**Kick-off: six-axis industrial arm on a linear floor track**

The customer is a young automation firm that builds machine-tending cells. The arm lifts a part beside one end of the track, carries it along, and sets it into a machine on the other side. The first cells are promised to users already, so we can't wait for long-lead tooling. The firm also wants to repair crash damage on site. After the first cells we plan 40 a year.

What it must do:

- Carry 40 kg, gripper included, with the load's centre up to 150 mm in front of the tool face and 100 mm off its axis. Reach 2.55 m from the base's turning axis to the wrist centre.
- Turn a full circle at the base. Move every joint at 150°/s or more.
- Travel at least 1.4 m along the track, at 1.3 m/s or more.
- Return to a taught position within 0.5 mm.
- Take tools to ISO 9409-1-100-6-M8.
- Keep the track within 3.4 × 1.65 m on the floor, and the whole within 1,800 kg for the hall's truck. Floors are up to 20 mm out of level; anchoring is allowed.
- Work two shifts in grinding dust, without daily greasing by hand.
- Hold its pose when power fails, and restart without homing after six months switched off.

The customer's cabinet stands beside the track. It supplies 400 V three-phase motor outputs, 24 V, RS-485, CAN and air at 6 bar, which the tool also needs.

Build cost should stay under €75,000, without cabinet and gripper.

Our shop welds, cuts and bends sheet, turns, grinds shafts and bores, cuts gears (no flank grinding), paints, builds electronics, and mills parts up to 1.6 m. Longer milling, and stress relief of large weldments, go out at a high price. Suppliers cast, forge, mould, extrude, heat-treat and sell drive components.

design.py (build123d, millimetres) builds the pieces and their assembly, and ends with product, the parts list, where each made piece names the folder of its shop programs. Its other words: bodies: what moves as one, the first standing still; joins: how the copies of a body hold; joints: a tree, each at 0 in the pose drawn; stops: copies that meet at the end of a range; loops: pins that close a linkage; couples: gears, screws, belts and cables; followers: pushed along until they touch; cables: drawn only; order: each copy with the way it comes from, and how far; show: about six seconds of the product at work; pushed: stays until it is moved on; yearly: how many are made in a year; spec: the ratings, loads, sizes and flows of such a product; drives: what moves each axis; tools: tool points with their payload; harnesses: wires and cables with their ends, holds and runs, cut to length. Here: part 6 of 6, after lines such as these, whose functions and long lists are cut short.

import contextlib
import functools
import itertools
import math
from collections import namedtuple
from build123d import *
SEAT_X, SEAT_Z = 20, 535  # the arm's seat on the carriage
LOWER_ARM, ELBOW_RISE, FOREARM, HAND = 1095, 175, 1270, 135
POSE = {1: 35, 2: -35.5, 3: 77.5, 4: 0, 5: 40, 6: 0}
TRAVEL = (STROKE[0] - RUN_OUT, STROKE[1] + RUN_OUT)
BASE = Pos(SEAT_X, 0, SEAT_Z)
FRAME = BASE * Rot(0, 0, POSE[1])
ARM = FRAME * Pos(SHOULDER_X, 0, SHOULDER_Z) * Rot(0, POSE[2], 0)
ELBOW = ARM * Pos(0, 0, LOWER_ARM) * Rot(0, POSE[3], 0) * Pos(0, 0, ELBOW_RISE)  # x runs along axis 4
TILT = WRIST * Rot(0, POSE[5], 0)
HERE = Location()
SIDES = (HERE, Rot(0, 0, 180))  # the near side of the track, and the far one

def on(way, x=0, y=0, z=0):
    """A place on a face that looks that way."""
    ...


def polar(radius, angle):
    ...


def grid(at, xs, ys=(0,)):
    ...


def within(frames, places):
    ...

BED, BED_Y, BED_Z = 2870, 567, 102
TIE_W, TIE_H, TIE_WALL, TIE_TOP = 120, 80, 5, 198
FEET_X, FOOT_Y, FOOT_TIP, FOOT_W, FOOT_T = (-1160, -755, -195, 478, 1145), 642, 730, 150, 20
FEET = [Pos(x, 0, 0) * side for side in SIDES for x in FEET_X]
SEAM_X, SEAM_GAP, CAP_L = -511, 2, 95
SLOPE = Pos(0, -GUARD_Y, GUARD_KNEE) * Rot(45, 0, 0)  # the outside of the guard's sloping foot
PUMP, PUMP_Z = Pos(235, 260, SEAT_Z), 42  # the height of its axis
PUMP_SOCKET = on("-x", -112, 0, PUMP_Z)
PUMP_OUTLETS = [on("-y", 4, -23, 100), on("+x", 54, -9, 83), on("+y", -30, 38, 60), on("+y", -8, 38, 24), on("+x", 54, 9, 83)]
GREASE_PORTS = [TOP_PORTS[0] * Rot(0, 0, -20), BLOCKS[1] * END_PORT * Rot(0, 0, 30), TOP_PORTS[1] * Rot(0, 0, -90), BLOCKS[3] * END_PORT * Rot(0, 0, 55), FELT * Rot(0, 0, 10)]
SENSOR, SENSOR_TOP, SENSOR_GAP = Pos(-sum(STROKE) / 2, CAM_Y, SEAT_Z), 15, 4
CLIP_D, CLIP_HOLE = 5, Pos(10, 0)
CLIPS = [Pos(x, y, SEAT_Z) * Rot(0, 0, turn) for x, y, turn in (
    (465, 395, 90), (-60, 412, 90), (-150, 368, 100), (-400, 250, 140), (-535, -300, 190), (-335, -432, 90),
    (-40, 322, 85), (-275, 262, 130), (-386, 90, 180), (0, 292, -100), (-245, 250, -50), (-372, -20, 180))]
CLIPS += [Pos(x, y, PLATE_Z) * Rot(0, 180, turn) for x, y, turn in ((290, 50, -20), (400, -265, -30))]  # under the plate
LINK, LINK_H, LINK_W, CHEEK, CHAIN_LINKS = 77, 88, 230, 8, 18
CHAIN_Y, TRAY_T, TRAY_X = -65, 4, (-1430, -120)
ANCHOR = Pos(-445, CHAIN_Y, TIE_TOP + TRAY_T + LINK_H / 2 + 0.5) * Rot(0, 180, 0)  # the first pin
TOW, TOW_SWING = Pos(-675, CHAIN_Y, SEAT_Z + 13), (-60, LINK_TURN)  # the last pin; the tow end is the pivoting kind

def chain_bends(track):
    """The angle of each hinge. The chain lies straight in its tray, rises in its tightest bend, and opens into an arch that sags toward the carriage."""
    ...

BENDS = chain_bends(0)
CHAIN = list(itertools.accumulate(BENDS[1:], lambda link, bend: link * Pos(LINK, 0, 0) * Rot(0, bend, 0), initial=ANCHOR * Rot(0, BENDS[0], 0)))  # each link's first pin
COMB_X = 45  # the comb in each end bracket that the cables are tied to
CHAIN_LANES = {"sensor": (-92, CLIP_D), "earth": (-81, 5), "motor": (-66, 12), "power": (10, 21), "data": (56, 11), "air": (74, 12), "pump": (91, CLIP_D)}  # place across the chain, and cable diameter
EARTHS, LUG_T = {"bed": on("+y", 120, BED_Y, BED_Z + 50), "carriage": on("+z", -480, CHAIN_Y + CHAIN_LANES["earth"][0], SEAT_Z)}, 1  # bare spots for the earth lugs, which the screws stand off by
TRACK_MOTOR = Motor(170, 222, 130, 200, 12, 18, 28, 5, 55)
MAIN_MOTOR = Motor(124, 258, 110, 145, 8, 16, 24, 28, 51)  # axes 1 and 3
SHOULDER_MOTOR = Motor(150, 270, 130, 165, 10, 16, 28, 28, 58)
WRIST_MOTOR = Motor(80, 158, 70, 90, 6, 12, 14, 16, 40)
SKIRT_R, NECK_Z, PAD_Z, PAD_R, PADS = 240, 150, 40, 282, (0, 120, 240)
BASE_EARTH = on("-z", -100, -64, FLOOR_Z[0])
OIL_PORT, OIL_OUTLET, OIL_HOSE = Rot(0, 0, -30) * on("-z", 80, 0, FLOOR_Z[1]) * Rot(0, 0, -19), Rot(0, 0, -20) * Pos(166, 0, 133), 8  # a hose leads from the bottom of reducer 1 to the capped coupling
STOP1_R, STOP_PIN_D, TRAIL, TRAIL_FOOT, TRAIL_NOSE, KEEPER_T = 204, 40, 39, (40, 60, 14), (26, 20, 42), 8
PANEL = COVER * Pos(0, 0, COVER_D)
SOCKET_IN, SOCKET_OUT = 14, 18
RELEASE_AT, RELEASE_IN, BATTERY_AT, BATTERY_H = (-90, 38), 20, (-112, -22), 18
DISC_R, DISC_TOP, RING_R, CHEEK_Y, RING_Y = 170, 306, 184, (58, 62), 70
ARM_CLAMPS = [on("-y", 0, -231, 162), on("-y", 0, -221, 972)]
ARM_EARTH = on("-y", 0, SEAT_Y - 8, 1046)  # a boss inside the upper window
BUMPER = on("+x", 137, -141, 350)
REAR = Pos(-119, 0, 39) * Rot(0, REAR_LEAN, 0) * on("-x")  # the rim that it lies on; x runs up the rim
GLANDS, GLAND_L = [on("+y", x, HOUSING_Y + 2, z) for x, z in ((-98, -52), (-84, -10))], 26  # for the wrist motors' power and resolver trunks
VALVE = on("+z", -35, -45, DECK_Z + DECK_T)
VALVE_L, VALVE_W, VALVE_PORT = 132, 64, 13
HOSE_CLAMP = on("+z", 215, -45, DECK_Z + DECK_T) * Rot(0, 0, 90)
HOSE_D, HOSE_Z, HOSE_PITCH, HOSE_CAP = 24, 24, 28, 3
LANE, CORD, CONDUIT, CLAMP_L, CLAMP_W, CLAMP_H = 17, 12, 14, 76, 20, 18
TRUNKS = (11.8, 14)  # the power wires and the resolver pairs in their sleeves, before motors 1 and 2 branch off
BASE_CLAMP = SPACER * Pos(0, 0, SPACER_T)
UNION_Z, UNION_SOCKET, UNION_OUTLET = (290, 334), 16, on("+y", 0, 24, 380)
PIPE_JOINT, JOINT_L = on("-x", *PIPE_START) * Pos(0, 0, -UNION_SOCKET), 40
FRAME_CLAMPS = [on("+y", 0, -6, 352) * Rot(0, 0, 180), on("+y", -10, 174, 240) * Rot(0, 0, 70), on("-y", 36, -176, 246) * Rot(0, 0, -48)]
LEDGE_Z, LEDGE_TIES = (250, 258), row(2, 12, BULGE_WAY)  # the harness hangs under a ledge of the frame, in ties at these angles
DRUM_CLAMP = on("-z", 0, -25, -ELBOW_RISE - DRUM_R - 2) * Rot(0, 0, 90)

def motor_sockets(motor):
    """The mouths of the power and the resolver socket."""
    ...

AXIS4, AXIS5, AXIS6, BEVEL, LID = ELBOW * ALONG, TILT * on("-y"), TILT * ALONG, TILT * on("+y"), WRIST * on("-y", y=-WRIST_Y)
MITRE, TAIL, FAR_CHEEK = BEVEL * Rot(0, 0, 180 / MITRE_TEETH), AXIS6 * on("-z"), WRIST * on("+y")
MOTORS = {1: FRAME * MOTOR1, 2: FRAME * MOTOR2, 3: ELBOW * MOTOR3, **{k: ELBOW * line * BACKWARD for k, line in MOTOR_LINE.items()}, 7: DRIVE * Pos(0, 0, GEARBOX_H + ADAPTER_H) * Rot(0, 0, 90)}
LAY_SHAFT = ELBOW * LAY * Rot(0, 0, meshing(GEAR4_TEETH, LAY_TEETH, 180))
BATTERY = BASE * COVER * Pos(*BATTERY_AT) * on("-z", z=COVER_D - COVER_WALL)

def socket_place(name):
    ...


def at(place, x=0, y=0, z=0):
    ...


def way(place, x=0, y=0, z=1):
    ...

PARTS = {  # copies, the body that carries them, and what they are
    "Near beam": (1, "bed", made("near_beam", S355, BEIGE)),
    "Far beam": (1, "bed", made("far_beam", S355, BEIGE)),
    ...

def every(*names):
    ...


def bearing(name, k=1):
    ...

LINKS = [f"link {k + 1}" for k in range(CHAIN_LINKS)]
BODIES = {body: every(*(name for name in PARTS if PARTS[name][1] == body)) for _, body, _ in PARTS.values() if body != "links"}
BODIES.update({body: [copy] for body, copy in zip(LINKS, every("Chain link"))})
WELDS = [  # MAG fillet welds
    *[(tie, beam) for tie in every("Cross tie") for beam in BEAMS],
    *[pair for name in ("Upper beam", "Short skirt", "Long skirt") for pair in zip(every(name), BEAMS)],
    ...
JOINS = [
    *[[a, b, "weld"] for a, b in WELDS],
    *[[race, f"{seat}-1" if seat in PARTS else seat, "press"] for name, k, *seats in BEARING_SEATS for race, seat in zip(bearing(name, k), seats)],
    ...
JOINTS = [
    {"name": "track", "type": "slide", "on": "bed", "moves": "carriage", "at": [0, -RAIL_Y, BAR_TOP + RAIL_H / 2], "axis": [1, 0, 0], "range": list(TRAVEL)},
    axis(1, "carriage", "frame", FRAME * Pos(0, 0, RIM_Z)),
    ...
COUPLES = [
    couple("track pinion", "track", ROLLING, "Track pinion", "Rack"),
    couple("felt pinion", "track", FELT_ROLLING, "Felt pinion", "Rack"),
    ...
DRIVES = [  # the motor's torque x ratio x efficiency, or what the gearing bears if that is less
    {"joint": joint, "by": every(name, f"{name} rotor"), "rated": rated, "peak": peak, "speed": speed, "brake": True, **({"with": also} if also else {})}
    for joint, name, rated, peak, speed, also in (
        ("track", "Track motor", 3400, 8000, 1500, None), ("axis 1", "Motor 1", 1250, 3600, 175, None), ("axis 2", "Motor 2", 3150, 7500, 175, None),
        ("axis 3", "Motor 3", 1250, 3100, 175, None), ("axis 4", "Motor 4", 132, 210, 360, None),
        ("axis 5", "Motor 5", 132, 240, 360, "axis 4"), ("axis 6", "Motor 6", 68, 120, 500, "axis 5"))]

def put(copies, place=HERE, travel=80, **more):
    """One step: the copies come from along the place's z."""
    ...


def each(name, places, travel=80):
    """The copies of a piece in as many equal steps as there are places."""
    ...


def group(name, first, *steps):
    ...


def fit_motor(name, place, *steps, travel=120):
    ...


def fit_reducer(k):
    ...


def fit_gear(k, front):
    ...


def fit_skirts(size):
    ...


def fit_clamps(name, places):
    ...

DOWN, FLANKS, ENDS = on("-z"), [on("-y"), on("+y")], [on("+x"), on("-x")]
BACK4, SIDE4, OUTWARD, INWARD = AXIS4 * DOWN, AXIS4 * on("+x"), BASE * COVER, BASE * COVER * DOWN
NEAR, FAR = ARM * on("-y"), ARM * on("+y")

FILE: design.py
ROBOT = [  # the arm is built and wired on a stand
    # base, reducer 1 and frame are put together upside down
    "Frame-1", put("Tube seal", DOWN, 150), put("Stop pin", DOWN), put("Stop pin screw", DOWN, 120),
    group("reducer 1", every("Reducer 1 carrier", "Reducer 1 case", "Reducer 1 input"), put("Reducer 1 O-ring", travel=120), put("Tube O-ring", DOWN), put("Centre gear"), put("Centre gear screw")),
    put("@reducer 1", DOWN, 150), put("Case 1 screw", DOWN),
    group("base", "Base-1", *[put(name) for name in ("Base plug", "Trailing block", "Stop keeper", "Keeper screw")], put(every("Drain coupling", "Drain cap"))),
    put("@base", DOWN, 120), put("Carrier screw", DOWN), put("Cable tube", DOWN, 320), put("Tube screw", DOWN), put("Drain elbow", DOWN),
    *each("Frame oil plug", [HERE, FAR, FAR]),
    *fit_motor("Motor 1", HERE, put("Axis 1 pinion", DOWN), put("Pinion 1 washer", DOWN), put("Pinion 1 screw", DOWN)),
    *fit_reducer(2), *fit_motor("Motor 2", FAR),
    group("lower arm", "Lower arm-1", put("Axis 2 peg", FAR), put("Peg tyre", FAR)), put("@lower arm", NEAR, 120),
    put("Hub 2 screw", NEAR, 140), put("Arm plug", NEAR), put("Axis 3 damper", FAR), put("Bumper", ARM * BUMPER), put("Bumper screw", ARM * BUMPER),
    # the upper arm is built on the bench
    group("upper arm", "Elbow housing-1", put("Axis 3 peg", NEAR), put(every("Case dowel", "Case diamond pin"), AXIS4), put("Elbow oil plug", FAR), put(every("Power gland", "Resolver gland"), FAR),
          *fit_reducer(3), *fit_motor("Motor 3", FAR),
          group("gear case", "Gear case-1", put(every("Nose dowel", "Nose diamond pin"), AXIS4), put("Case oil plug", FAR), *fit_motor("Motor 4", BACK4),
                *[step for k in (6, 5) for step in fit_motor(f"Motor {k}", BACK4, put(f"Motor {k} pinion", AXIS4), put(f"Pinion {k} washer", AXIS4), put(f"Pinion {k} screw", AXIS4))]),
          put("@gear case", AXIS4, 190), put("Gear case screw", AXIS4, 100),
          group("nose", "Nose-1", put(bearing("Spindle bearing", 2), AXIS4), put("Spindle seal", AXIS4),
                group("forearm", "Forearm-1", put("Spindle", BACK4), put("Spindle screw", BACK4)), put("@forearm", AXIS4, 160),
                put(bearing("Spindle bearing"), BACK4), put(bearing("Shaft bearing"), BACK4),
                group("outer shaft", "Outer shaft-1", put("Middle bush", AXIS4, 500), *each("Shaft bush", [BACK4, AXIS4]), put(bearing("Shaft bearing", 2), AXIS4)),
                put("@outer shaft", AXIS4, 950), put("Spindle shim", BACK4),
                group("lay shaft", "Lay shaft-1", put("Lay key", LAY_SHAFT * on("+x")), put("Lay wheel", BACK4),
                      *[put(copies, end) for k, end in ((1, BACK4), (2, AXIS4)) for copies in (bearing("Lay bearing", k), f"Lay sleeve-{k}")]),
                group("axis 4 gears", "Tube gear-1", put("Gear seal", AXIS4), put("@lay shaft", ELBOW)),  # they go in together, in mesh
                put("@axis 4 gears", BACK4), put("Tube gear screw", BACK4),
                group("wrist plate", "Wrist plate-1", put("Wrist dowel", AXIS4), *each("Wrist diamond pin", [BACK4, AXIS4]), put("Shaft spring", BACK4)), put("@wrist plate", AXIS4), put("Shaft seal", AXIS4),
                *fit_gear(5, False), *fit_gear(5, True),  # the bushes are gauged under these gears before the inner shaft goes in
                group("inner shaft", "Inner shaft-1", *fit_gear(6, False)), put("@inner shaft", BACK4, 1000), *fit_gear(6, True)),
          put("@nose", AXIS4), put("Nose screw", AXIS4, 60)),
    put("@upper arm", FAR, 60), put("Hub 3 screw", NEAR, 130),
    # the wrist is loaded through its side opening
    group("wrist", "Wrist housing-1", put(every("Needle bearing 5", "Needle bearing 6"), BACK4, 130), *each("Wrist oil plug", [AXIS4, FAR]),
          put(bearing("Cheek bearing"), NEAR, 180), put("Cheek screw", NEAR, 180),
          group("bevel", "Bevel shaft-1", put(bearing("Tilt bearing"), NEAR), put("Mitre shim", NEAR), put("Bevel key", MITRE * on("+x"), 40), put("Hypoid ring 6", FAR), put("Ring shim 6", FAR)),
          put("@bevel", NEAR, 180), *[put(name, NEAR, 160) for name in ("Bevel screw", "Driving mitre gear", "Mitre washer", "Mitre screw")], put("Tilt seal", NEAR, 130), put("Large tilt seal", NEAR),
          group("tilt", "Tilt housing-1", {"put": ["Driven mitre gear-1"], "path": [way(TILT, 29, 0, 0), way(TILT, 0, 100, 0)]}, put("Tail shim", TAIL), put(bearing("Tail bearing"), TAIL),
                put(bearing("Flange bearing"), AXIS6), put("Flange seal", AXIS6), put("Ring shim 5", NEAR), put("Hypoid ring 5", NEAR), put("Ring screw", NEAR)),
          put("@tilt", NEAR, 180), put("Cover shim", NEAR), put(bearing("Cover bearing"), NEAR),
          *[put(name, NEAR) for name in ("Cover O-ring", "Wrist cover", "Wrist cover screw", "Plug washer", "Oil plug")],
          group("flange", "Tool flange-1", put("Flange shim", TAIL, 120), put("Flange key", AXIS6 * on("+x"))), put("@flange", AXIS6, 160),  # the key is seen through the open tail
          *[put(name, TAIL) for name in ("Flange washer", "Flange screw", "Tail cap")],
          *[step for k in (5, 6) for step in (group(f"pinion {k}", f"Hypoid pinion {k}-1", put(f"Pinion shim {k}", BACK4), put(bearing(f"Pinion bearing {k}"), BACK4), put(f"Pinion nut {k}", BACK4)),
                                              put(f"@pinion {k}", BACK4, 170), *[put(name.format(k), BACK4) for name in ("Retainer {}", "Retainer {} screw", "Side gear {}", "Side gear {} washer", "Side gear {} screw")])]),
    put("@wrist", AXIS4), put("Wrist screw", BACK4),
    # harness clamps and covers
    put("Base earth screw", DOWN, 25), put("Arm earth screw", NEAR, 70), put("Clamp spacer", DOWN, 25),
    group("air riser", "Air pipe-1", put("Air connector", PIPE_JOINT), put(every("Rotary union", "Rotary union rotor"))), put("@air riser", DOWN, 400),
    *fit_clamps("Base", [DOWN]), *fit_clamps("Pocket", within(FRAME, FRAME_CLAMPS[:1])), *fit_clamps("Frame", within(FRAME, FRAME_CLAMPS[1:])),
    *fit_clamps("Arm", within(ARM, ARM_CLAMPS)), *fit_clamps("Elbow", [ELBOW * DRUM_CLAMP]),
    group("rear cover", "Rear cover-1", put("Rear gasket", ELBOW * REAR * DOWN)), put("@rear cover", ELBOW * REAR), put("Rear cover screw", ELBOW * REAR), *each("Bracket side", [NEAR, FAR], 8),
    *each("Bracket washer", [NEAR, FAR]), *each("Bracket screw", [NEAR, FAR]),
    *[put(name, ELBOW) for name in ("Bracket deck", "Deck screw", "Valve island", "Valve screw", "Hose clamp", "Hose clamp plate", "Hose clamp screw")],
    group("connector cover", "Connector cover-1", put(every("Power socket", "Data socket", "Axis 7 socket", "Air bulkhead", "Brake release"), OUTWARD), put("Socket screw", OUTWARD),
          *[put(name, INWARD, 100) for name in ("Measurement board", "Board screw", "Battery", "Battery screw")]),
    put("Cover gasket", OUTWARD), put("@connector cover", OUTWARD), put("Cover screw", OUTWARD, 100),
]
ORDER = [
    # the bed is welded, drilled, painted and levelled, and then its seats are poured
    {"put": ["Near beam-1"]}, put("Cross tie", FLANKS[1]), put("Far beam", FLANKS[1]), put("Upper beam"), *each("Inner beam", FLANKS[::-1]),
    *each("Seat bar", [HERE] * 4), put("Seat strip"), *each("Stitch weld", [side * Rot(-45, 0, 0) for side in SIDES], 30), put("Buffer post"), put("Post gusset"),
    *each("Foot plate", FLANKS), *each("Foot back", FLANKS), put("Gusset", travel=150), put("Duct cover", FLANKS[0]), put("Duct end", FLANKS[0]),
    *fit_skirts("Short"), *fit_skirts("Long"), group("tray", "Chain tray-1", put("Tray nut", DOWN)), put("@tray", travel=300),
    *[step for k in range(1, len(FEET) + 1) for step in (group(f"foot {k}", f"Levelling foot-{k}", put(f"Foot pad-{k}", DOWN)), put(f"@foot {k}", DOWN))], put("Foot nut"),
    *[{"put": [copy], "in_place": "poured"} for copy in every("Rail grout", "Rack grout")], *each("Rail", [HERE] * 2), put("Rail screw"), put("Rack"), put("Rack screw"), put("Switch cam"), put("Cam screw"), *each("Buffer", ENDS, 30),
    put(every("Guide block")[::2], ENDS[1], 1260), put(every("Guide block")[1::2], ENDS[0], 1160), put("Block O-ring"),
    # carriage and its drive
    group("carriage", "Carriage plate-1", put("Riser bar", DOWN), put("Apron", on("+x")), put("Apron rib", DOWN), put("Stop web", DOWN), put(every("Felt pinion axle", "Felt pinion"), DOWN),
          put(every("Cable clip")[-2:], DOWN), put(every("Clip screw")[-2:], DOWN)), put("@carriage", travel=150), put("Block screw"), put("Base dowel"),
    group("gearbox", every("Gearbox", "Gearbox output", "Gearbox input"), put("Track pinion", DOWN), put("Track pinion washer", DOWN), put("Track pinion screw", DOWN)),
    put("@gearbox", travel=160), put("Gearbox washer"), put("Gearbox screw"), put("Jack block"), put("Jack block screw"),
    group("jack", "Jack screw-1", put("Jack nut", FLANKS[0])), put("@jack", FLANKS[1]),
    put("Motor adapter", travel=100), put("Adapter screw"), *fit_motor("Track motor", HERE),
    put(every("Grease pump", "Pump motor", "Pump knob", "Pump cartridge")), put("Pump screw"), put("Limit sensor", travel=120), put("Sensor nut"), *each("Grease elbow", GREASE_PORTS, 30),
    group("robot", *ROBOT), put("@robot", travel=120),
    *[{"put": every(name)[2 * k:2 * k + 2], "path": [[0, 0, 70], at(Rot(0, 0, pad), 400)]} for name in ("Base washer", "Base bolt") for k, pad in enumerate(PADS)],
    # energy chain, cables and guards
    put("Chain anchor"), put("Anchor screw"), *[{"put": [copy], "in_place": "opened"} for copy in every("Chain link", "Chain tow end")], put("Tow screw"),
    *[put([copy], travel=30) for name in ("Cable clip", "Clip screw") for copy in every(name)[:-2]], put("Carriage earth screw", travel=20), put("Bed earth screw", FLANKS[1]),
    *[step for k, flank in enumerate(FLANKS) for name in ("Short guard", "Long guard") for step in (
        group(f"{name} {k + 1}", f"{name}-{k + 1}", put([rib for rib, guard in WELDS if guard == f"{name}-{k + 1}"], flank * DOWN, 20)), put(f"@{name} {k + 1}", flank, 150))],
    *each("Guard screw", FLANKS), *each("Skirt screw", within(SIDES, [SLOPE]), 30),
    *[step for k, end in enumerate(ENDS) for step in (
        group(f"end cap {k + 1}", f"End plate-{k + 1}", put(every("Cap bracket")[2 * k:2 * k + 2], end * DOWN), put(f"End band-{k + 1}", end * DOWN, 150)), put(f"@end cap {k + 1}", end))],
    put("Cap screw"), put(every("Upper entry plate", "Lower entry plate"), FLANKS[0]), put("Entry screw", FLANKS[0]),
]


# ================================================================ wiring
# The cabinet, with the drives, the brake outputs and the stop circuit, is left out. Its rails reach the robot through the energy chain:
#   motors 1 to 6   3 x 400 V from their drives (7.5, 10, 7.5, 2.5, 2.5, 2.5 A): power cable, M40 feed-through, power harness
#   brakes 1 to 6   24 V, 4.5 A in all: the same way, through the brake release unit
#   track motor     3 x 400 V, 7 A, and its brake, 24 V, 1 A: track motor cable
#   board           24 V, 0.2 A, and RS-485: data cable; with the cabinet off, the 7.2 V battery pulses the exciter, and the turns are still counted
#   resolvers       from the board's exciter: resolver harness, and the axis 7 socket for the track's; each winding has a screened pair, whose drain is earthed through the board's screws
#   pump, sensor    24 V, 0.9 A from an output and 30 mA to a pair of safety inputs: a cable each
#   earth           a core to motors 1 to 3 and 7, looped on to the wrist motors, and a 6 mm2 lead each to the bed and to the carriage, on which the base is bolted bare; from the base a wire goes on to the lower arm
#   valve island    24 V, 0.25 A, and CAN, for the tool's valves and sensors: data cable, across the board, resolver harness
#   air             6 bar: hose, pipe and rotary union through axis 1, hose to the valve island
# The drives guard the windings by their current; thermistor wires are left out
WINDINGS = {"EXC": ("red", "black"), "SIN": ("yellow", "blue"), "COS": ("green", "white")}
DRAIN = ("SCREEN", "grey", 0)
PHASES = {"U": "brown", "V": "black", "W": "grey"}
DATA_CORES = (("+24V", "red", 0.2), ("GND", "black", 0.2), ("A", "white", 0.05), ("B", "green", 0.05))
TOOL_CORES = (("TOOL_24V", "brown", 0.25), ("TOOL_0V", "blue", 0.25), ("CAN_H", "yellow", 0.05), ("CAN_L", "grey", 0.05))
POWER_WIRE = "AWG{} PTFE flex 600 V {}"  # the brakes' wires too, as they lie beside the phases
MOTOR_WIRES = {1: (16, 7.5, 1), 2: (14, 10, 1), 3: (16, 7.5, 1), **dict.fromkeys((4, 5, 6), (20, 2.5, 0.5))}  # gauge, amps, the brake's amps
MOTOR_KINDS = {1: MAIN_MOTOR, 2: SHOULDER_MOTOR, 3: MAIN_MOTOR, 4: WRIST_MOTOR, 5: WRIST_MOTOR, 6: WRIST_MOTOR, 7: TRACK_MOTOR}
CLAMPS = dict(zip(("base", "pocket", "far", "near", "low", "high", "drum"), zip(
    every("Base clamp", "Pocket clamp", "Frame clamp", "Arm clamp", "Elbow clamp"),
    [BASE * BASE_CLAMP, *within(FRAME, FRAME_CLAMPS), *within(ARM, ARM_CLAMPS), ELBOW * DRUM_CLAMP])))
CUT = {  # the free lengths of each harness, in the order of its runs
    "Power": (130, 72, 255, 440, 105, 310, 288, 266, 166, 475, 815, 885, 67, 410, 115, 280, 250, 365, 185, 120, 105, 170, 128),
    "Resolvers": (145, 145, 145, 150, 155, 165, 158, 132, 757, 454, 108, 310, 280, 226, 184, 500, 815, 895, 68, 390, 115, 295, 270, 315, 180, 135, 90),
    "Base air": (215,), "Arm air": (305, 295, 268, 148, 515, 815, 905, 765),
    "Data lead": (140,), "Axis 7 lead": (175,), "Battery lead": (135,), "Track resolver": (345,), "Bed earth": (250,),
    **{name: (round(1370 - 1.6 * CHAIN_LANES[lane][0], -1), LINK * len(LINKS) + 2 * COMB_X, *rest) for name, lane, *rest in (
        ("Track motor cable", "motor", 440), ("Carriage earth", "earth", 145), ("Power cable", "power", 164), ("Data cable", "data", 200), ("Air supply", "air", 275),
        ("Pump cable", "pump", 360, 295, 335), ("Sensor cable", "sensor", 215, 280, 200))},
    "Grease line 1": (390, 265, 220, 525), "Grease line 2": (490, 345, 220), "Grease line 3": (340, 280), "Grease line 4": (295, 145), "Grease line 5": (725, 275, 355, 285),
    "Oil drain": (107,),
}


def resolver_cores(k):
    """Nine pins: each winding's two ends, then its drain."""
    ends = lambda winding: ("EXC", "GND") if winding == "EXC" else (f"{winding}{k}", f"{winding}{k}_RETURN")
    return cores(*(core for winding, colours in WINDINGS.items() for core in (*((net, colour, 0.03) for net, colour in zip(ends(winding), colours)), DRAIN)))


def screened_pair(start, end, three):
    """It is thin enough to bear axis 1's half turn in the 0.28 m that lie along the axis."""
    return {"kind": "2x0.08 screened PTFE robot cable, twisted pair with drain", "d": 2.5, "from": start, "to": end, "cores": three}


def resolver_pairs(k, start, end):
    return [screened_pair(start, end, resolver_cores(k)[n:n + 3]) for n in (0, 3, 6)]


def cable(kind, d, **more):
    return {"kind": kind, "d": d, "from": "a", "to": "b", **more}


def cores(*named):
    return [[net, str(n), str(n), colour, amps] for n, (net, colour, amps) in enumerate(named, 1)]


def plug(copy, kind, mouth, **more):
    return {"on": f"{copy}-1", "by": kind, "at": at(mouth), "out": way(mouth), "row": way(mouth, 0, 1, 0), **more}


def motor_plug(k, resolver):
    mouth = MOTORS[k] * motor_sockets(MOTOR_KINDS[k])[resolver]
    if MOTOR_KINDS[k] is WRIST_MOTOR:
        return plug(f"Motor {k}", "Micro-Fit 2x5" if resolver else "Mini-Fit 2x3", mouth, keyed="numbered sleeves", fitted_in_place=True)
    return plug("Track motor" if k == 7 else f"Motor {k}", "M23 9" if resolver else "M23 6", mouth, exit=way(MOTORS[k] * DOWN), keyed="numbered sleeves")


def panel_plug(copy, name, kind, inside=False):
    return plug(copy, kind, socket_place(name) * (on("-z", z=-SOCKET_IN) if inside else Pos(0, 0, SOCKET_OUT)))


def header(ref):
    return {"board": "Measurement board-1", "ref": ref, "keyed": "numbered sleeves"}


def hold(place, **how):
    """The bundle runs along the place's y."""
    return {**how, "at": at(place), "along": way(place, 0, 1, 0)}


def led(frame, *points):
    return [at(frame, *point) for point in points]


def harness(name, after, ends, holds, runs, **content):
    """Writes the cut lengths into the runs."""
    lengths, runs = iter(CUT.get(name, ())), [run if isinstance(run, dict) else {"via": run} for run in runs]
    for run in runs:
        run["via"] = [word for stop in run["via"][:-1] for word in ([stop, next(lengths, 0)] if isinstance(stop, str) else [stop])] + run["via"][-1:]
    return {"name": name, "after": after, "ends": ends, "holds": holds, "runs": runs, **content}


def clamped(lane):
    """The holds of a lane; through axis 1 the two trunks lie to either side of the air pipe."""
    wide, narrow = Pos(-(lane or -LANE), 0, TRUNKS[lane == 0] / 2), Pos(lane, 0, (CONDUIT if lane > 0 else CORD) / 2)
    hook = hold(FRAME * Pos(-233, 50 if lane else 58, 232 - 0.75 * lane), tie="Frame-1")
    ledge = hold(FRAME * Rot(0, 0, LEDGE_TIES[lane != 0]) * Pos(DISC_R + {LANE: 20.5, 0: 22, -LANE: 33}[lane], 0, LEDGE_Z[0] - (3 if lane < 0 else 7)), tie="Frame-1")
    return {"hook": hook, "ledge": ledge} | {name: hold(place * (wide if name in ("base", "pocket") else narrow), by=copy) for name, (copy, place) in CLAMPS.items()}


def through_axis_1(lane):
    """Wires and cables lie greased and unstranded in their sleeve, so each twists by itself; the clamps are closed with axis 1 in the middle of its range."""
    return ["base", *led(BASE, (-45, -lane, 42), (0, -lane, 80), (*polar(lane, -30), 220)), "pocket"]


def up_the_arm(e):
    """Round the back of the frame, past the shoulder, up the lower arm, and in a loop to the elbow; e is the lane."""
    return [*led(FRAME, (45 + e, 150, 365 + e / 2), (70 + e, 180, 305 - e / 3)), "far",
            *led(FRAME, (-110, 168, 224 - 0.75 * e), (-200, 128, 228 - 0.75 * e)), "hook",
            *led(FRAME, (-198, -62, 235 - e / 2)), "ledge", *led(FRAME, (-20, -180, 227 - 0.7 * e)), "near",
            *led(FRAME, (135, 0.7 * e - 220, 335 - e / 2), (165, 0.7 * e - 240, 430), (145 + e / 2, e / 3 - 243, 520)), "low",
            *led(ARM, (12 + e, -242, 348), (2 + e, -241, 520), (e - 8, -238, 704), (e - 22, -234, 850)), "high",
            *led(ARM, (36 + e / 2, -227 - e / 2, 1040), (110, -222 - e, 1062), (185, -198 - e, 1025), (214 + e / 4, -155 - e, 930), (165, -115 - e / 2, 868)), "drum"]


def arm_harness(name, lane, resolver, first, last, holds, ends, **content):
    """One of the two black trunks, with a branch to each motor; outside the castings the power wires run in conduit."""
    forks = {"shoulder": hold(FRAME * Pos(lane - 4, 70, 404 - lane / 2)), "elbow": hold(ELBOW * Pos(-62, -8 - lane, -292) * Rot(0, 0, 50)),
             "wrist": hold(ELBOW * Pos(-96, 16, -6 - 2 * lane) * Rot(140, 0, 0)),
             "gland": hold(ELBOW * GLANDS[resolver] * on("+y", z=GLAND_L - 12), by="Resolver gland-1" if resolver else "Power gland-1")}
    dz, side, trunk, branch = (22, -LANE, "sleeve", "sleeve") if resolver else (-22, LANE, "conduit 10", "conduit 8")
    runs = [*first, {"via": [*through_axis_1(side), *led(FRAME, (side - 3, 16, 398)), "shoulder"], "cover": "sleeve"},
            {"via": ["shoulder", *up_the_arm(lane), "elbow"], "cover": trunk},
            {"via": ["elbow", *led(ELBOW, (-100 - lane / 2, 50, -262), (-108 - lane, 150, -185), (-80 - 1.5 * lane, 190, -80 - 1.5 * lane)), "gland"], "cover": trunk}, ["gland", "wrist"],
            {"via": ["shoulder", *led(FRAME, (-50, 135 + lane, 428), (-140 - dz, 125, 450)), "m1"], "cover": branch},
            {"via": ["shoulder", *led(FRAME, (25, 165, 460 + dz)), "m2"], "cover": branch},
            {"via": ["elbow", *led(ELBOW, (-92, 40, -296 - lane / 2), (-dz - 30, 140, -305 - lane)), "m3"], "cover": branch},
            ["wrist", *led(ELBOW, (-105, 30, 50)), "m4"], ["wrist", "m5"], ["wrist", "m6"], *last]
    return harness(name, "Wrist screw-1", {**ends, **{f"m{k}": motor_plug(k, resolver) for k in MOTOR_WIRES}}, {**holds, **clamped(lane), **forks}, runs, **content)


def motor_wires(k):
    """Earth and the brakes' return are looped on from motor 3 to the wrist motors, in double crimps."""
    gauge, amps, brake = MOTOR_WIRES[k]
    earth, back = (f"in.{5 * k - 1}", f"in.{5 * k}") if k <= 3 else (f"m{k - 1}.4", f"m{k - 1}.6")
    returned = sum(MOTOR_WIRES[n][2] for n in MOTOR_WIRES if n >= k) if k >= 3 else brake
    return [*[[f"{phase}{k}", f"in.{5 * k - 5 + n}", f"m{k}.{n}", POWER_WIRE.format(gauge, colour), amps] for n, (phase, colour) in enumerate(PHASES.items(), 1)],
            ["PE", earth, f"m{k}.4", POWER_WIRE.format(gauge, "green-yellow")],
            [f"BRAKE{k}", f"release.{k}", f"m{k}.5", POWER_WIRE.format(22, "red"), brake], ["BRAKE_0V", back, f"m{k}.6", POWER_WIRE.format(20 if k <= 3 else 22, "blue"), returned]]


def chained(name, lane, end, onward, kind=None, holds=None, **more):
    """A cable from the cabinet, tied at both ends of the energy chain."""
    y, d = CHAIN_LANES[lane]
    fixed, towed = (link * Pos(-COMB_X, y, -d / 2) * Rot(0, 0, -90) for link in (ANCHOR, TOW * Rot(0, 180, 0)))
    floor = {"by": "open", "at": [280 - y, FOOT_TIP, d / 2], "out": [0, -1, 0]}
    rise = led(HERE, (275 - y, 400, d / 2), (200 - 0.7 * y, 90 + 0.7 * y, 70), (20, CHAIN_Y + y + 15, 190), (TRAY_X[1], CHAIN_Y + y, TIE_TOP + TRAY_T + d))
    return harness(name, "Tow screw-1", {"a": floor, "b": end}, {"fixed": hold(fixed, tie="Chain anchor-1"), "towed": hold(towed, tie="Chain tow end-1"), **(holds or {})},
                   [["a", *rise, "fixed"], {"via": ["fixed", *[at(link, y=y) for link in CHAIN[6:]], "towed"], "chain": True}, ["towed", *onward, "b"]],
                   **({"cables": [cable(kind, d, **more)]} if kind else more))


def lug(name, place, *out):
    return {"on": f"{name} earth screw-1", "by": "ring M6", "at": at(place), "out": list(out), "row": way(place)}


def clipped(*numbers):
    return {f"clip {n}": hold(CLIPS[n - 1] * Pos(0, 0, CLIP_D / 2), by=f"Cable clip-{n}") for n in numbers}


def grease_line(k, colour, *stops):
    """Its stops are points over the carriage plate, or the numbers of clips."""
    ends = {"a": plug("Grease pump", "fitting", PUMP * PUMP_OUTLETS[k]), "b": {**plug("Grease elbow", "fitting", GREASE_PORTS[k] * on("+y", y=9, z=8)), "on": f"Grease elbow-{k + 1}"}}
    via = [f"clip {stop}" if isinstance(stop, int) else at(Pos(0, 0, SEAT_Z), *stop) for stop in stops]
    return harness(f"Grease line {k + 1}", "Tow screw-1", ends, clipped(*(stop for stop in stops if isinstance(stop, int))), [["a", *via, "b"]], cables=[cable(f"{colour} nylon hose", CLIP_D)])


def tool_hose(lane, loose, coiled=()):
    """It hangs in loose turns, with its end free, until a tool is fitted."""
    start = [["elbow", at(place), way(AXIS4)] for place in (ELBOW * VALVE * Pos(VALVE_L / 2, lane, VALVE_PORT), *within(ELBOW * HOSE_CLAMP, grid(Pos(lane, 0, HOSE_Z), (0,), (25, -25))))]
    return {"d": HOSE_D, "finish": "black rubber", "through": start + [[body, p] for body, points in (("elbow", loose), ("forearm", coiled)) for p in led(ELBOW, *points)]}


AIR, EARTH = "orange PU air hose", [["PE", "a.1", "b.1", "6 mm2 flex green-yellow"]]
HARNESSES = [
    arm_harness("Power", LANE, False, [["in", "fork", "base"], {"via": ["release", *led(BASE, (-270, 70, 100), (-240, 10, 52)), "fork"], "cover": "ties"}],
                [["earth", *led(BASE, (-175, -70, 50), (-215, -45, 45)), "fork"], {"via": ["high", *led(ARM, (16, -222, 1005), (22, -200, 1028), (42, -170, 1040)), "bond"], "cover": "sleeve"}],
                {"fork": hold(BASE * Pos(-180, -26, 48) * Rot(0, 0, -80))},
                {"in": panel_plug("Power socket", "power", "M40 32", True), "release": plug("Brake release", "Mini-Fit 2x4", BASE * PANEL * Pos(*RELEASE_AT) * on("-z", z=-RELEASE_IN)),
                 "earth": lug("Base", BASE * BASE_EARTH, -1, 0, 0), "bond": lug("Arm", ARM * ARM_EARTH, *way(ARM, 1, 0, 0))},
                wires=[*(wire for k in MOTOR_WIRES for wire in motor_wires(k)), ["PE", "earth.1", "bond.1", POWER_WIRE.format(16, "green-yellow")],
                       ["BRAKE_24V", "in.31", "release.7", POWER_WIRE.format(18, "red"), 4.5], ["BUTTON_24V", "in.32", "release.8", POWER_WIRE.format(18, "orange"), 1]]),
    arm_harness("Resolvers", 0, True, [*([f"j{k}", "fork"] for k in MOTOR_WIRES), ["tool", "fork"], ["fork", "base"],
                                       {"via": ["elbow", *led(ELBOW, (-96, 30, -276), (-122, 112, -200), (-25, 134, -60), (-15, 140, 150), (-10, 105, 216)), "valves"], "cover": "sleeve"}], [],
                {"fork": hold(BASE * Pos(-225, 10, 80) * Rot(0, 15, -90))},
                {**{f"j{k}": header(f"J{k + 1}") for k in MOTOR_WIRES}, "tool": header("J10"), "valves": plug("Valve island", "M8 5", ELBOW * VALVE * on("+y", 25, VALVE_W / 2, 9), after="Valve screw-1")},
                cables=[*(pair for k in MOTOR_WIRES for pair in resolver_pairs(k, f"j{k}", f"m{k}")), screened_pair("tool", "valves", cores(*TOOL_CORES, DRAIN)[2:]),
                        {"kind": "2x0.14 PTFE robot cable", "d": 2.5, "from": "tool", "to": "valves", "cores": cores(*TOOL_CORES)[:2]}]),
    harness("Base air", "Wrist screw-1", {"a": panel_plug("Air bulkhead", "air", "fitting", True), "b": plug("Air connector", "fitting", BASE * PIPE_JOINT * Pos(0, 0, JOINT_L), after="@air riser")}, {}, [["a", "b"]], cables=[cable(AIR, CORD)]),
    harness("Arm air", "Wrist screw-1", {"a": plug("Rotary union rotor", "fitting", FRAME * UNION_OUTLET, after="@air riser"),
                                         "b": plug("Valve island", "fitting", ELBOW * VALVE * on("+y", -30, VALVE_W / 2, VALVE_PORT), after="Valve screw-1")},
            {name: grip for name, grip in clamped(-LANE).items() if name not in ("base", "pocket")},
            [["a", *led(FRAME, (-4, 95, 378)), *up_the_arm(-LANE), *led(ELBOW, (-85, 15, -268), (-105, 110, -195), (-45, 130, -60), (-55, 140, 150), (-65, 100, 214)), "b"]], cables=[cable(AIR, CORD)]),
    harness("Data lead", "Battery screw-1", {"a": panel_plug("Data socket", "data", "M23 12", True), "b": header("J1")}, {}, [{"via": ["a", *led(BASE, (-280, 30, 70)), "b"], "cover": "twisted"}],
            wires=[[net, f"a.{n}", f"b.{n}", f"AWG24 {colour}", amps] for n, (net, colour, amps) in enumerate(DATA_CORES + TOOL_CORES, 1)]),
    harness("Axis 7 lead", "Battery screw-1", {"a": header("J8"), "b": panel_plug("Axis 7 socket", "axis 7", "M23 9", True)}, {}, [["a", *led(BASE, (-290, -100, 112), (-265, -103, 84)), "b"]], cables=resolver_pairs(7, "a", "b")),
    harness("Battery lead", "Battery screw-1", {"a": plug("Battery", "lead", BATTERY * Pos(0, 0, BATTERY_H)), "b": header("J9")}, {}, [["a", *led(BASE, (-335, 65, 95)), "b"]],
            wires=[["BAT", "a.1", "b.1", "AWG24 red", 0.0001], ["GND", "a.2", "b.2", "AWG24 black", 0.0001]]),
    harness("Track resolver", "Tow screw-1", {"a": panel_plug("Axis 7 socket", "axis 7", "M23 9"), "b": motor_plug(7, True)}, {},
            [["a", *led(HERE, (-510, -108, 640), (-468, -118, 740)), "b"]], cables=[cable("6x0.14 screened robot cable, pairs with a screen and drain each", 7, cores=resolver_cores(7))]),
    chained("Track motor cable", "motor", motor_plug(7, False), led(HERE, (-525, -135, 610), (-430, -128, 700)), "6x1.5 screened chain cable",
            cores=cores(*((f"{phase}7", colour, 7) for phase, colour in PHASES.items()), ("PE", "green-yellow", 0), ("BRAKE7", "red", 1), ("BRAKE_0V", "blue", 1))),
    chained("Power cable", "power", panel_plug("Power socket", "power", "M40 32"), [], "hybrid screened chain cable, 14x1.5 + 18x0.5", amps=10),  # 1.5 mm2 for motors 1 to 3 and the brakes' supply
    chained("Data cable", "data", panel_plug("Data socket", "data", "M23 12"), [], "8x0.5 screened chain cable, twisted pairs", cores=cores(*DATA_CORES, *TOOL_CORES)),
    chained("Carriage earth", "earth", lug("Carriage", EARTHS["carriage"], -1, 0, 0), [], wires=EARTH),
    harness("Bed earth", "Tow screw-1", {"a": {"by": "open", "at": [165, FOOT_TIP, 3], "out": [0, -1, 0]}, "b": lug("Bed", EARTHS["bed"], 0, 0, -1)}, {}, [["a", "b"]], wires=EARTH),
    chained("Air supply", "air", panel_plug("Air bulkhead", "air", "fitting"), [], AIR),
    chained("Pump cable", "pump", plug("Pump motor", "M12 4", PUMP * PUMP_SOCKET * Rot(0, 0, 90), exit=[0, 1, 0]), [*led(HERE, (-520, 80, 546)), "clip 4", "clip 3", *led(HERE, (30, 375, 548))],
            "2x0.5 chain cable", clipped(3, 4), cores=cores(("PUMP", "brown", 0.9), ("GND", "blue", 0.9))),
    chained("Sensor cable", "sensor", plug("Limit sensor", "M12 4", SENSOR * Pos(0, 0, SENSOR_TOP), exit=[-1, 0, 0]), [*led(HERE, (-565, -190, 546)), "clip 5", *led(HERE, (-470, -405, 538)), "clip 6"],
            "4x0.25 chain cable", clipped(5, 6), cores=cores(("+24V", "brown", 0.03), ("LIMIT2", "white", 0.01), ("GND", "blue", 0.03), ("LIMIT1", "black", 0.01))),
    grease_line(0, "white", (215, 200, 60), (170, 222, 12), (110, 275, 3), 7, (-160, 325, 3), 8, 9, (-380, -150, 3), (-352, -194, 3), (-319, -258, 3), (-318, -330, 4)),
    grease_line(1, "white", (345, 228, 72), (360, 205, 30), (335, 198, 12), (305, 200, 45), (268, 190, 64), (246, 168, 35), (250, 160, -15), 13, 14, (470, -330, -40), (520, -350, -45)),
    grease_line(2, "white", (160, 375, 30), 2),
    grease_line(3, "white", (260, 355, 10), (350, 392, 3), 1, (510, 400, -2), (522, 425, -25)),
    grease_line(4, "white", (365, 262, 80), (430, 240, 58), (455, 230, 26), (425, 215, 4), (380, 185, 3), (290, 192, 3), (190, 192, 3), (110, 252, 3), 10, (-130, 312, 3), 11, (-368, 165, 3), 12, (-368, -160, 3), (-335, -192, 3)),
    harness("Oil drain", "Drain elbow-1", {"a": plug("Drain elbow", "fitting", BASE * OIL_PORT * on("+x", 12, 0, 35)), "b": plug("Drain coupling", "fitting", BASE * OIL_OUTLET * on("-z", z=-24))},
            {}, [["a", "b"]], cables=[cable("black PU hose", OIL_HOSE)]),
]
HOSES = [  # parked round the wrist and the nose; they are unwound before the wrist is run
    tool_hose(HOSE_PITCH / 2, [(420, -28, 212), (686, -15, 218), (850, 0, 250)],
              [(980, 20, 243), (1095, 55, 186), (1162, 105, 75), (1215, 130, -118), (1259, 105, -278), (1276, 0, -328), (1240, -110, -246), (1196, -128, -95), (1158, -104, 35), (1132, -55, 92),
               (1124, 50, 92), (1135, 108, 15), (1178, 130, -130), (1230, 100, -272), (1250, 0, -322), (1214, -110, -248), (1176, -130, -130)]),
    tool_hose(-HOSE_PITCH / 2, [(315, -59, 213), (404, -62, 167), (476, -72, 89), (510, -80, -13), (514, -78, -101), (495, -70, -180), (424, -40, -255), (330, 20, -245), (300, 75, -160),
                                (350, 100, -105), (385, 102, -20), (378, 92, 105), (335, 60, 178)]),
]

# ================================================================ the robot at work
def rolled(track):
    """The track and the chain together; two of its hinges are left to follow the tow end."""
    return {"track": track, **{body: round(bend - drawn, 3) for body, bend, drawn in zip(LINKS, chain_bends(track), BENDS) if body not in (LINKS[1], LINKS[-2])}}


def moves(*stations):
    """From station to station (links rolled, the six axes' angles, seconds), one link at a time."""
    steps, (links, angles) = [], (0, list(POSE.values()))
    for to, goal, seconds in stations:
        count = max(abs(to - links), 1)
        for n in range(1, count + 1):
            arm = {f"axis {k}": round(a + (b - a) * n / count - POSE[k], 1) for k, a, b in zip(POSE, angles, goal)}
            steps.append({"move": {**rolled(2 * LINK * (links + (to - links) * n // count)), **arm}, "seconds": round(seconds / count, 2), "steady": count > 1})
        links, angles = to, goal
    return steps

product = {
    "name": "Six-axis industrial arm on a linear floor track",
    "yearly": 40,
    # it stands by its weight, but an emergency stop would rock it: on site its feet are clamped to the floor
    # the cell's fence, which keeps hands from the arm and from the open rack, is left out
    "pieces": {name: entry for name, (_, _, entry) in PARTS.items()},
    "bodies": BODIES,
    "joins": JOINS,
    "joints": JOINTS,
    "stops": [{"joint": "track", "at": end, "between": [f"Stop web-{k + 1}", f"Buffer-{2 * k + 1}"]} for k, end in enumerate(TRAVEL)]
    + [{"joint": "trailing block", "at": end, "between": ["Trailing block-1", "Base-1"]} for end in (-TRAIL, TRAIL)],
    "followers": [{"joint": "trailing block", "between": ["Trailing block-1", "Stop pin-1"], "pushed": True}],
    "loops": [{"between": [LINKS[-1], "carriage"], "at": at(TOW), "axis": [0, 1, 0]}],
    "couples": COUPLES,
    "drives": DRIVES,
    "tools": [{"on": "Tool flange-1", "at": at(TILT, HAND), "payload_kg": 40}],
    "order": ORDER,
    "harnesses": HARNESSES,
    "cables": HOSES,
    "show": moves((-3, (-70, 35, 25, 0, 30, -70), 1.8), (-3, (-70, 10, 15, 0, 65, -70), 0.6), (5, (80, 25, 10, 90, -60, 180), 2.4), (0, POSE.values(), 1.6)),
    "spec": {"grams": 1_635_000, "size": [BED + 2 * CAP_L, 2 * FOOT_TIP, None]},
}
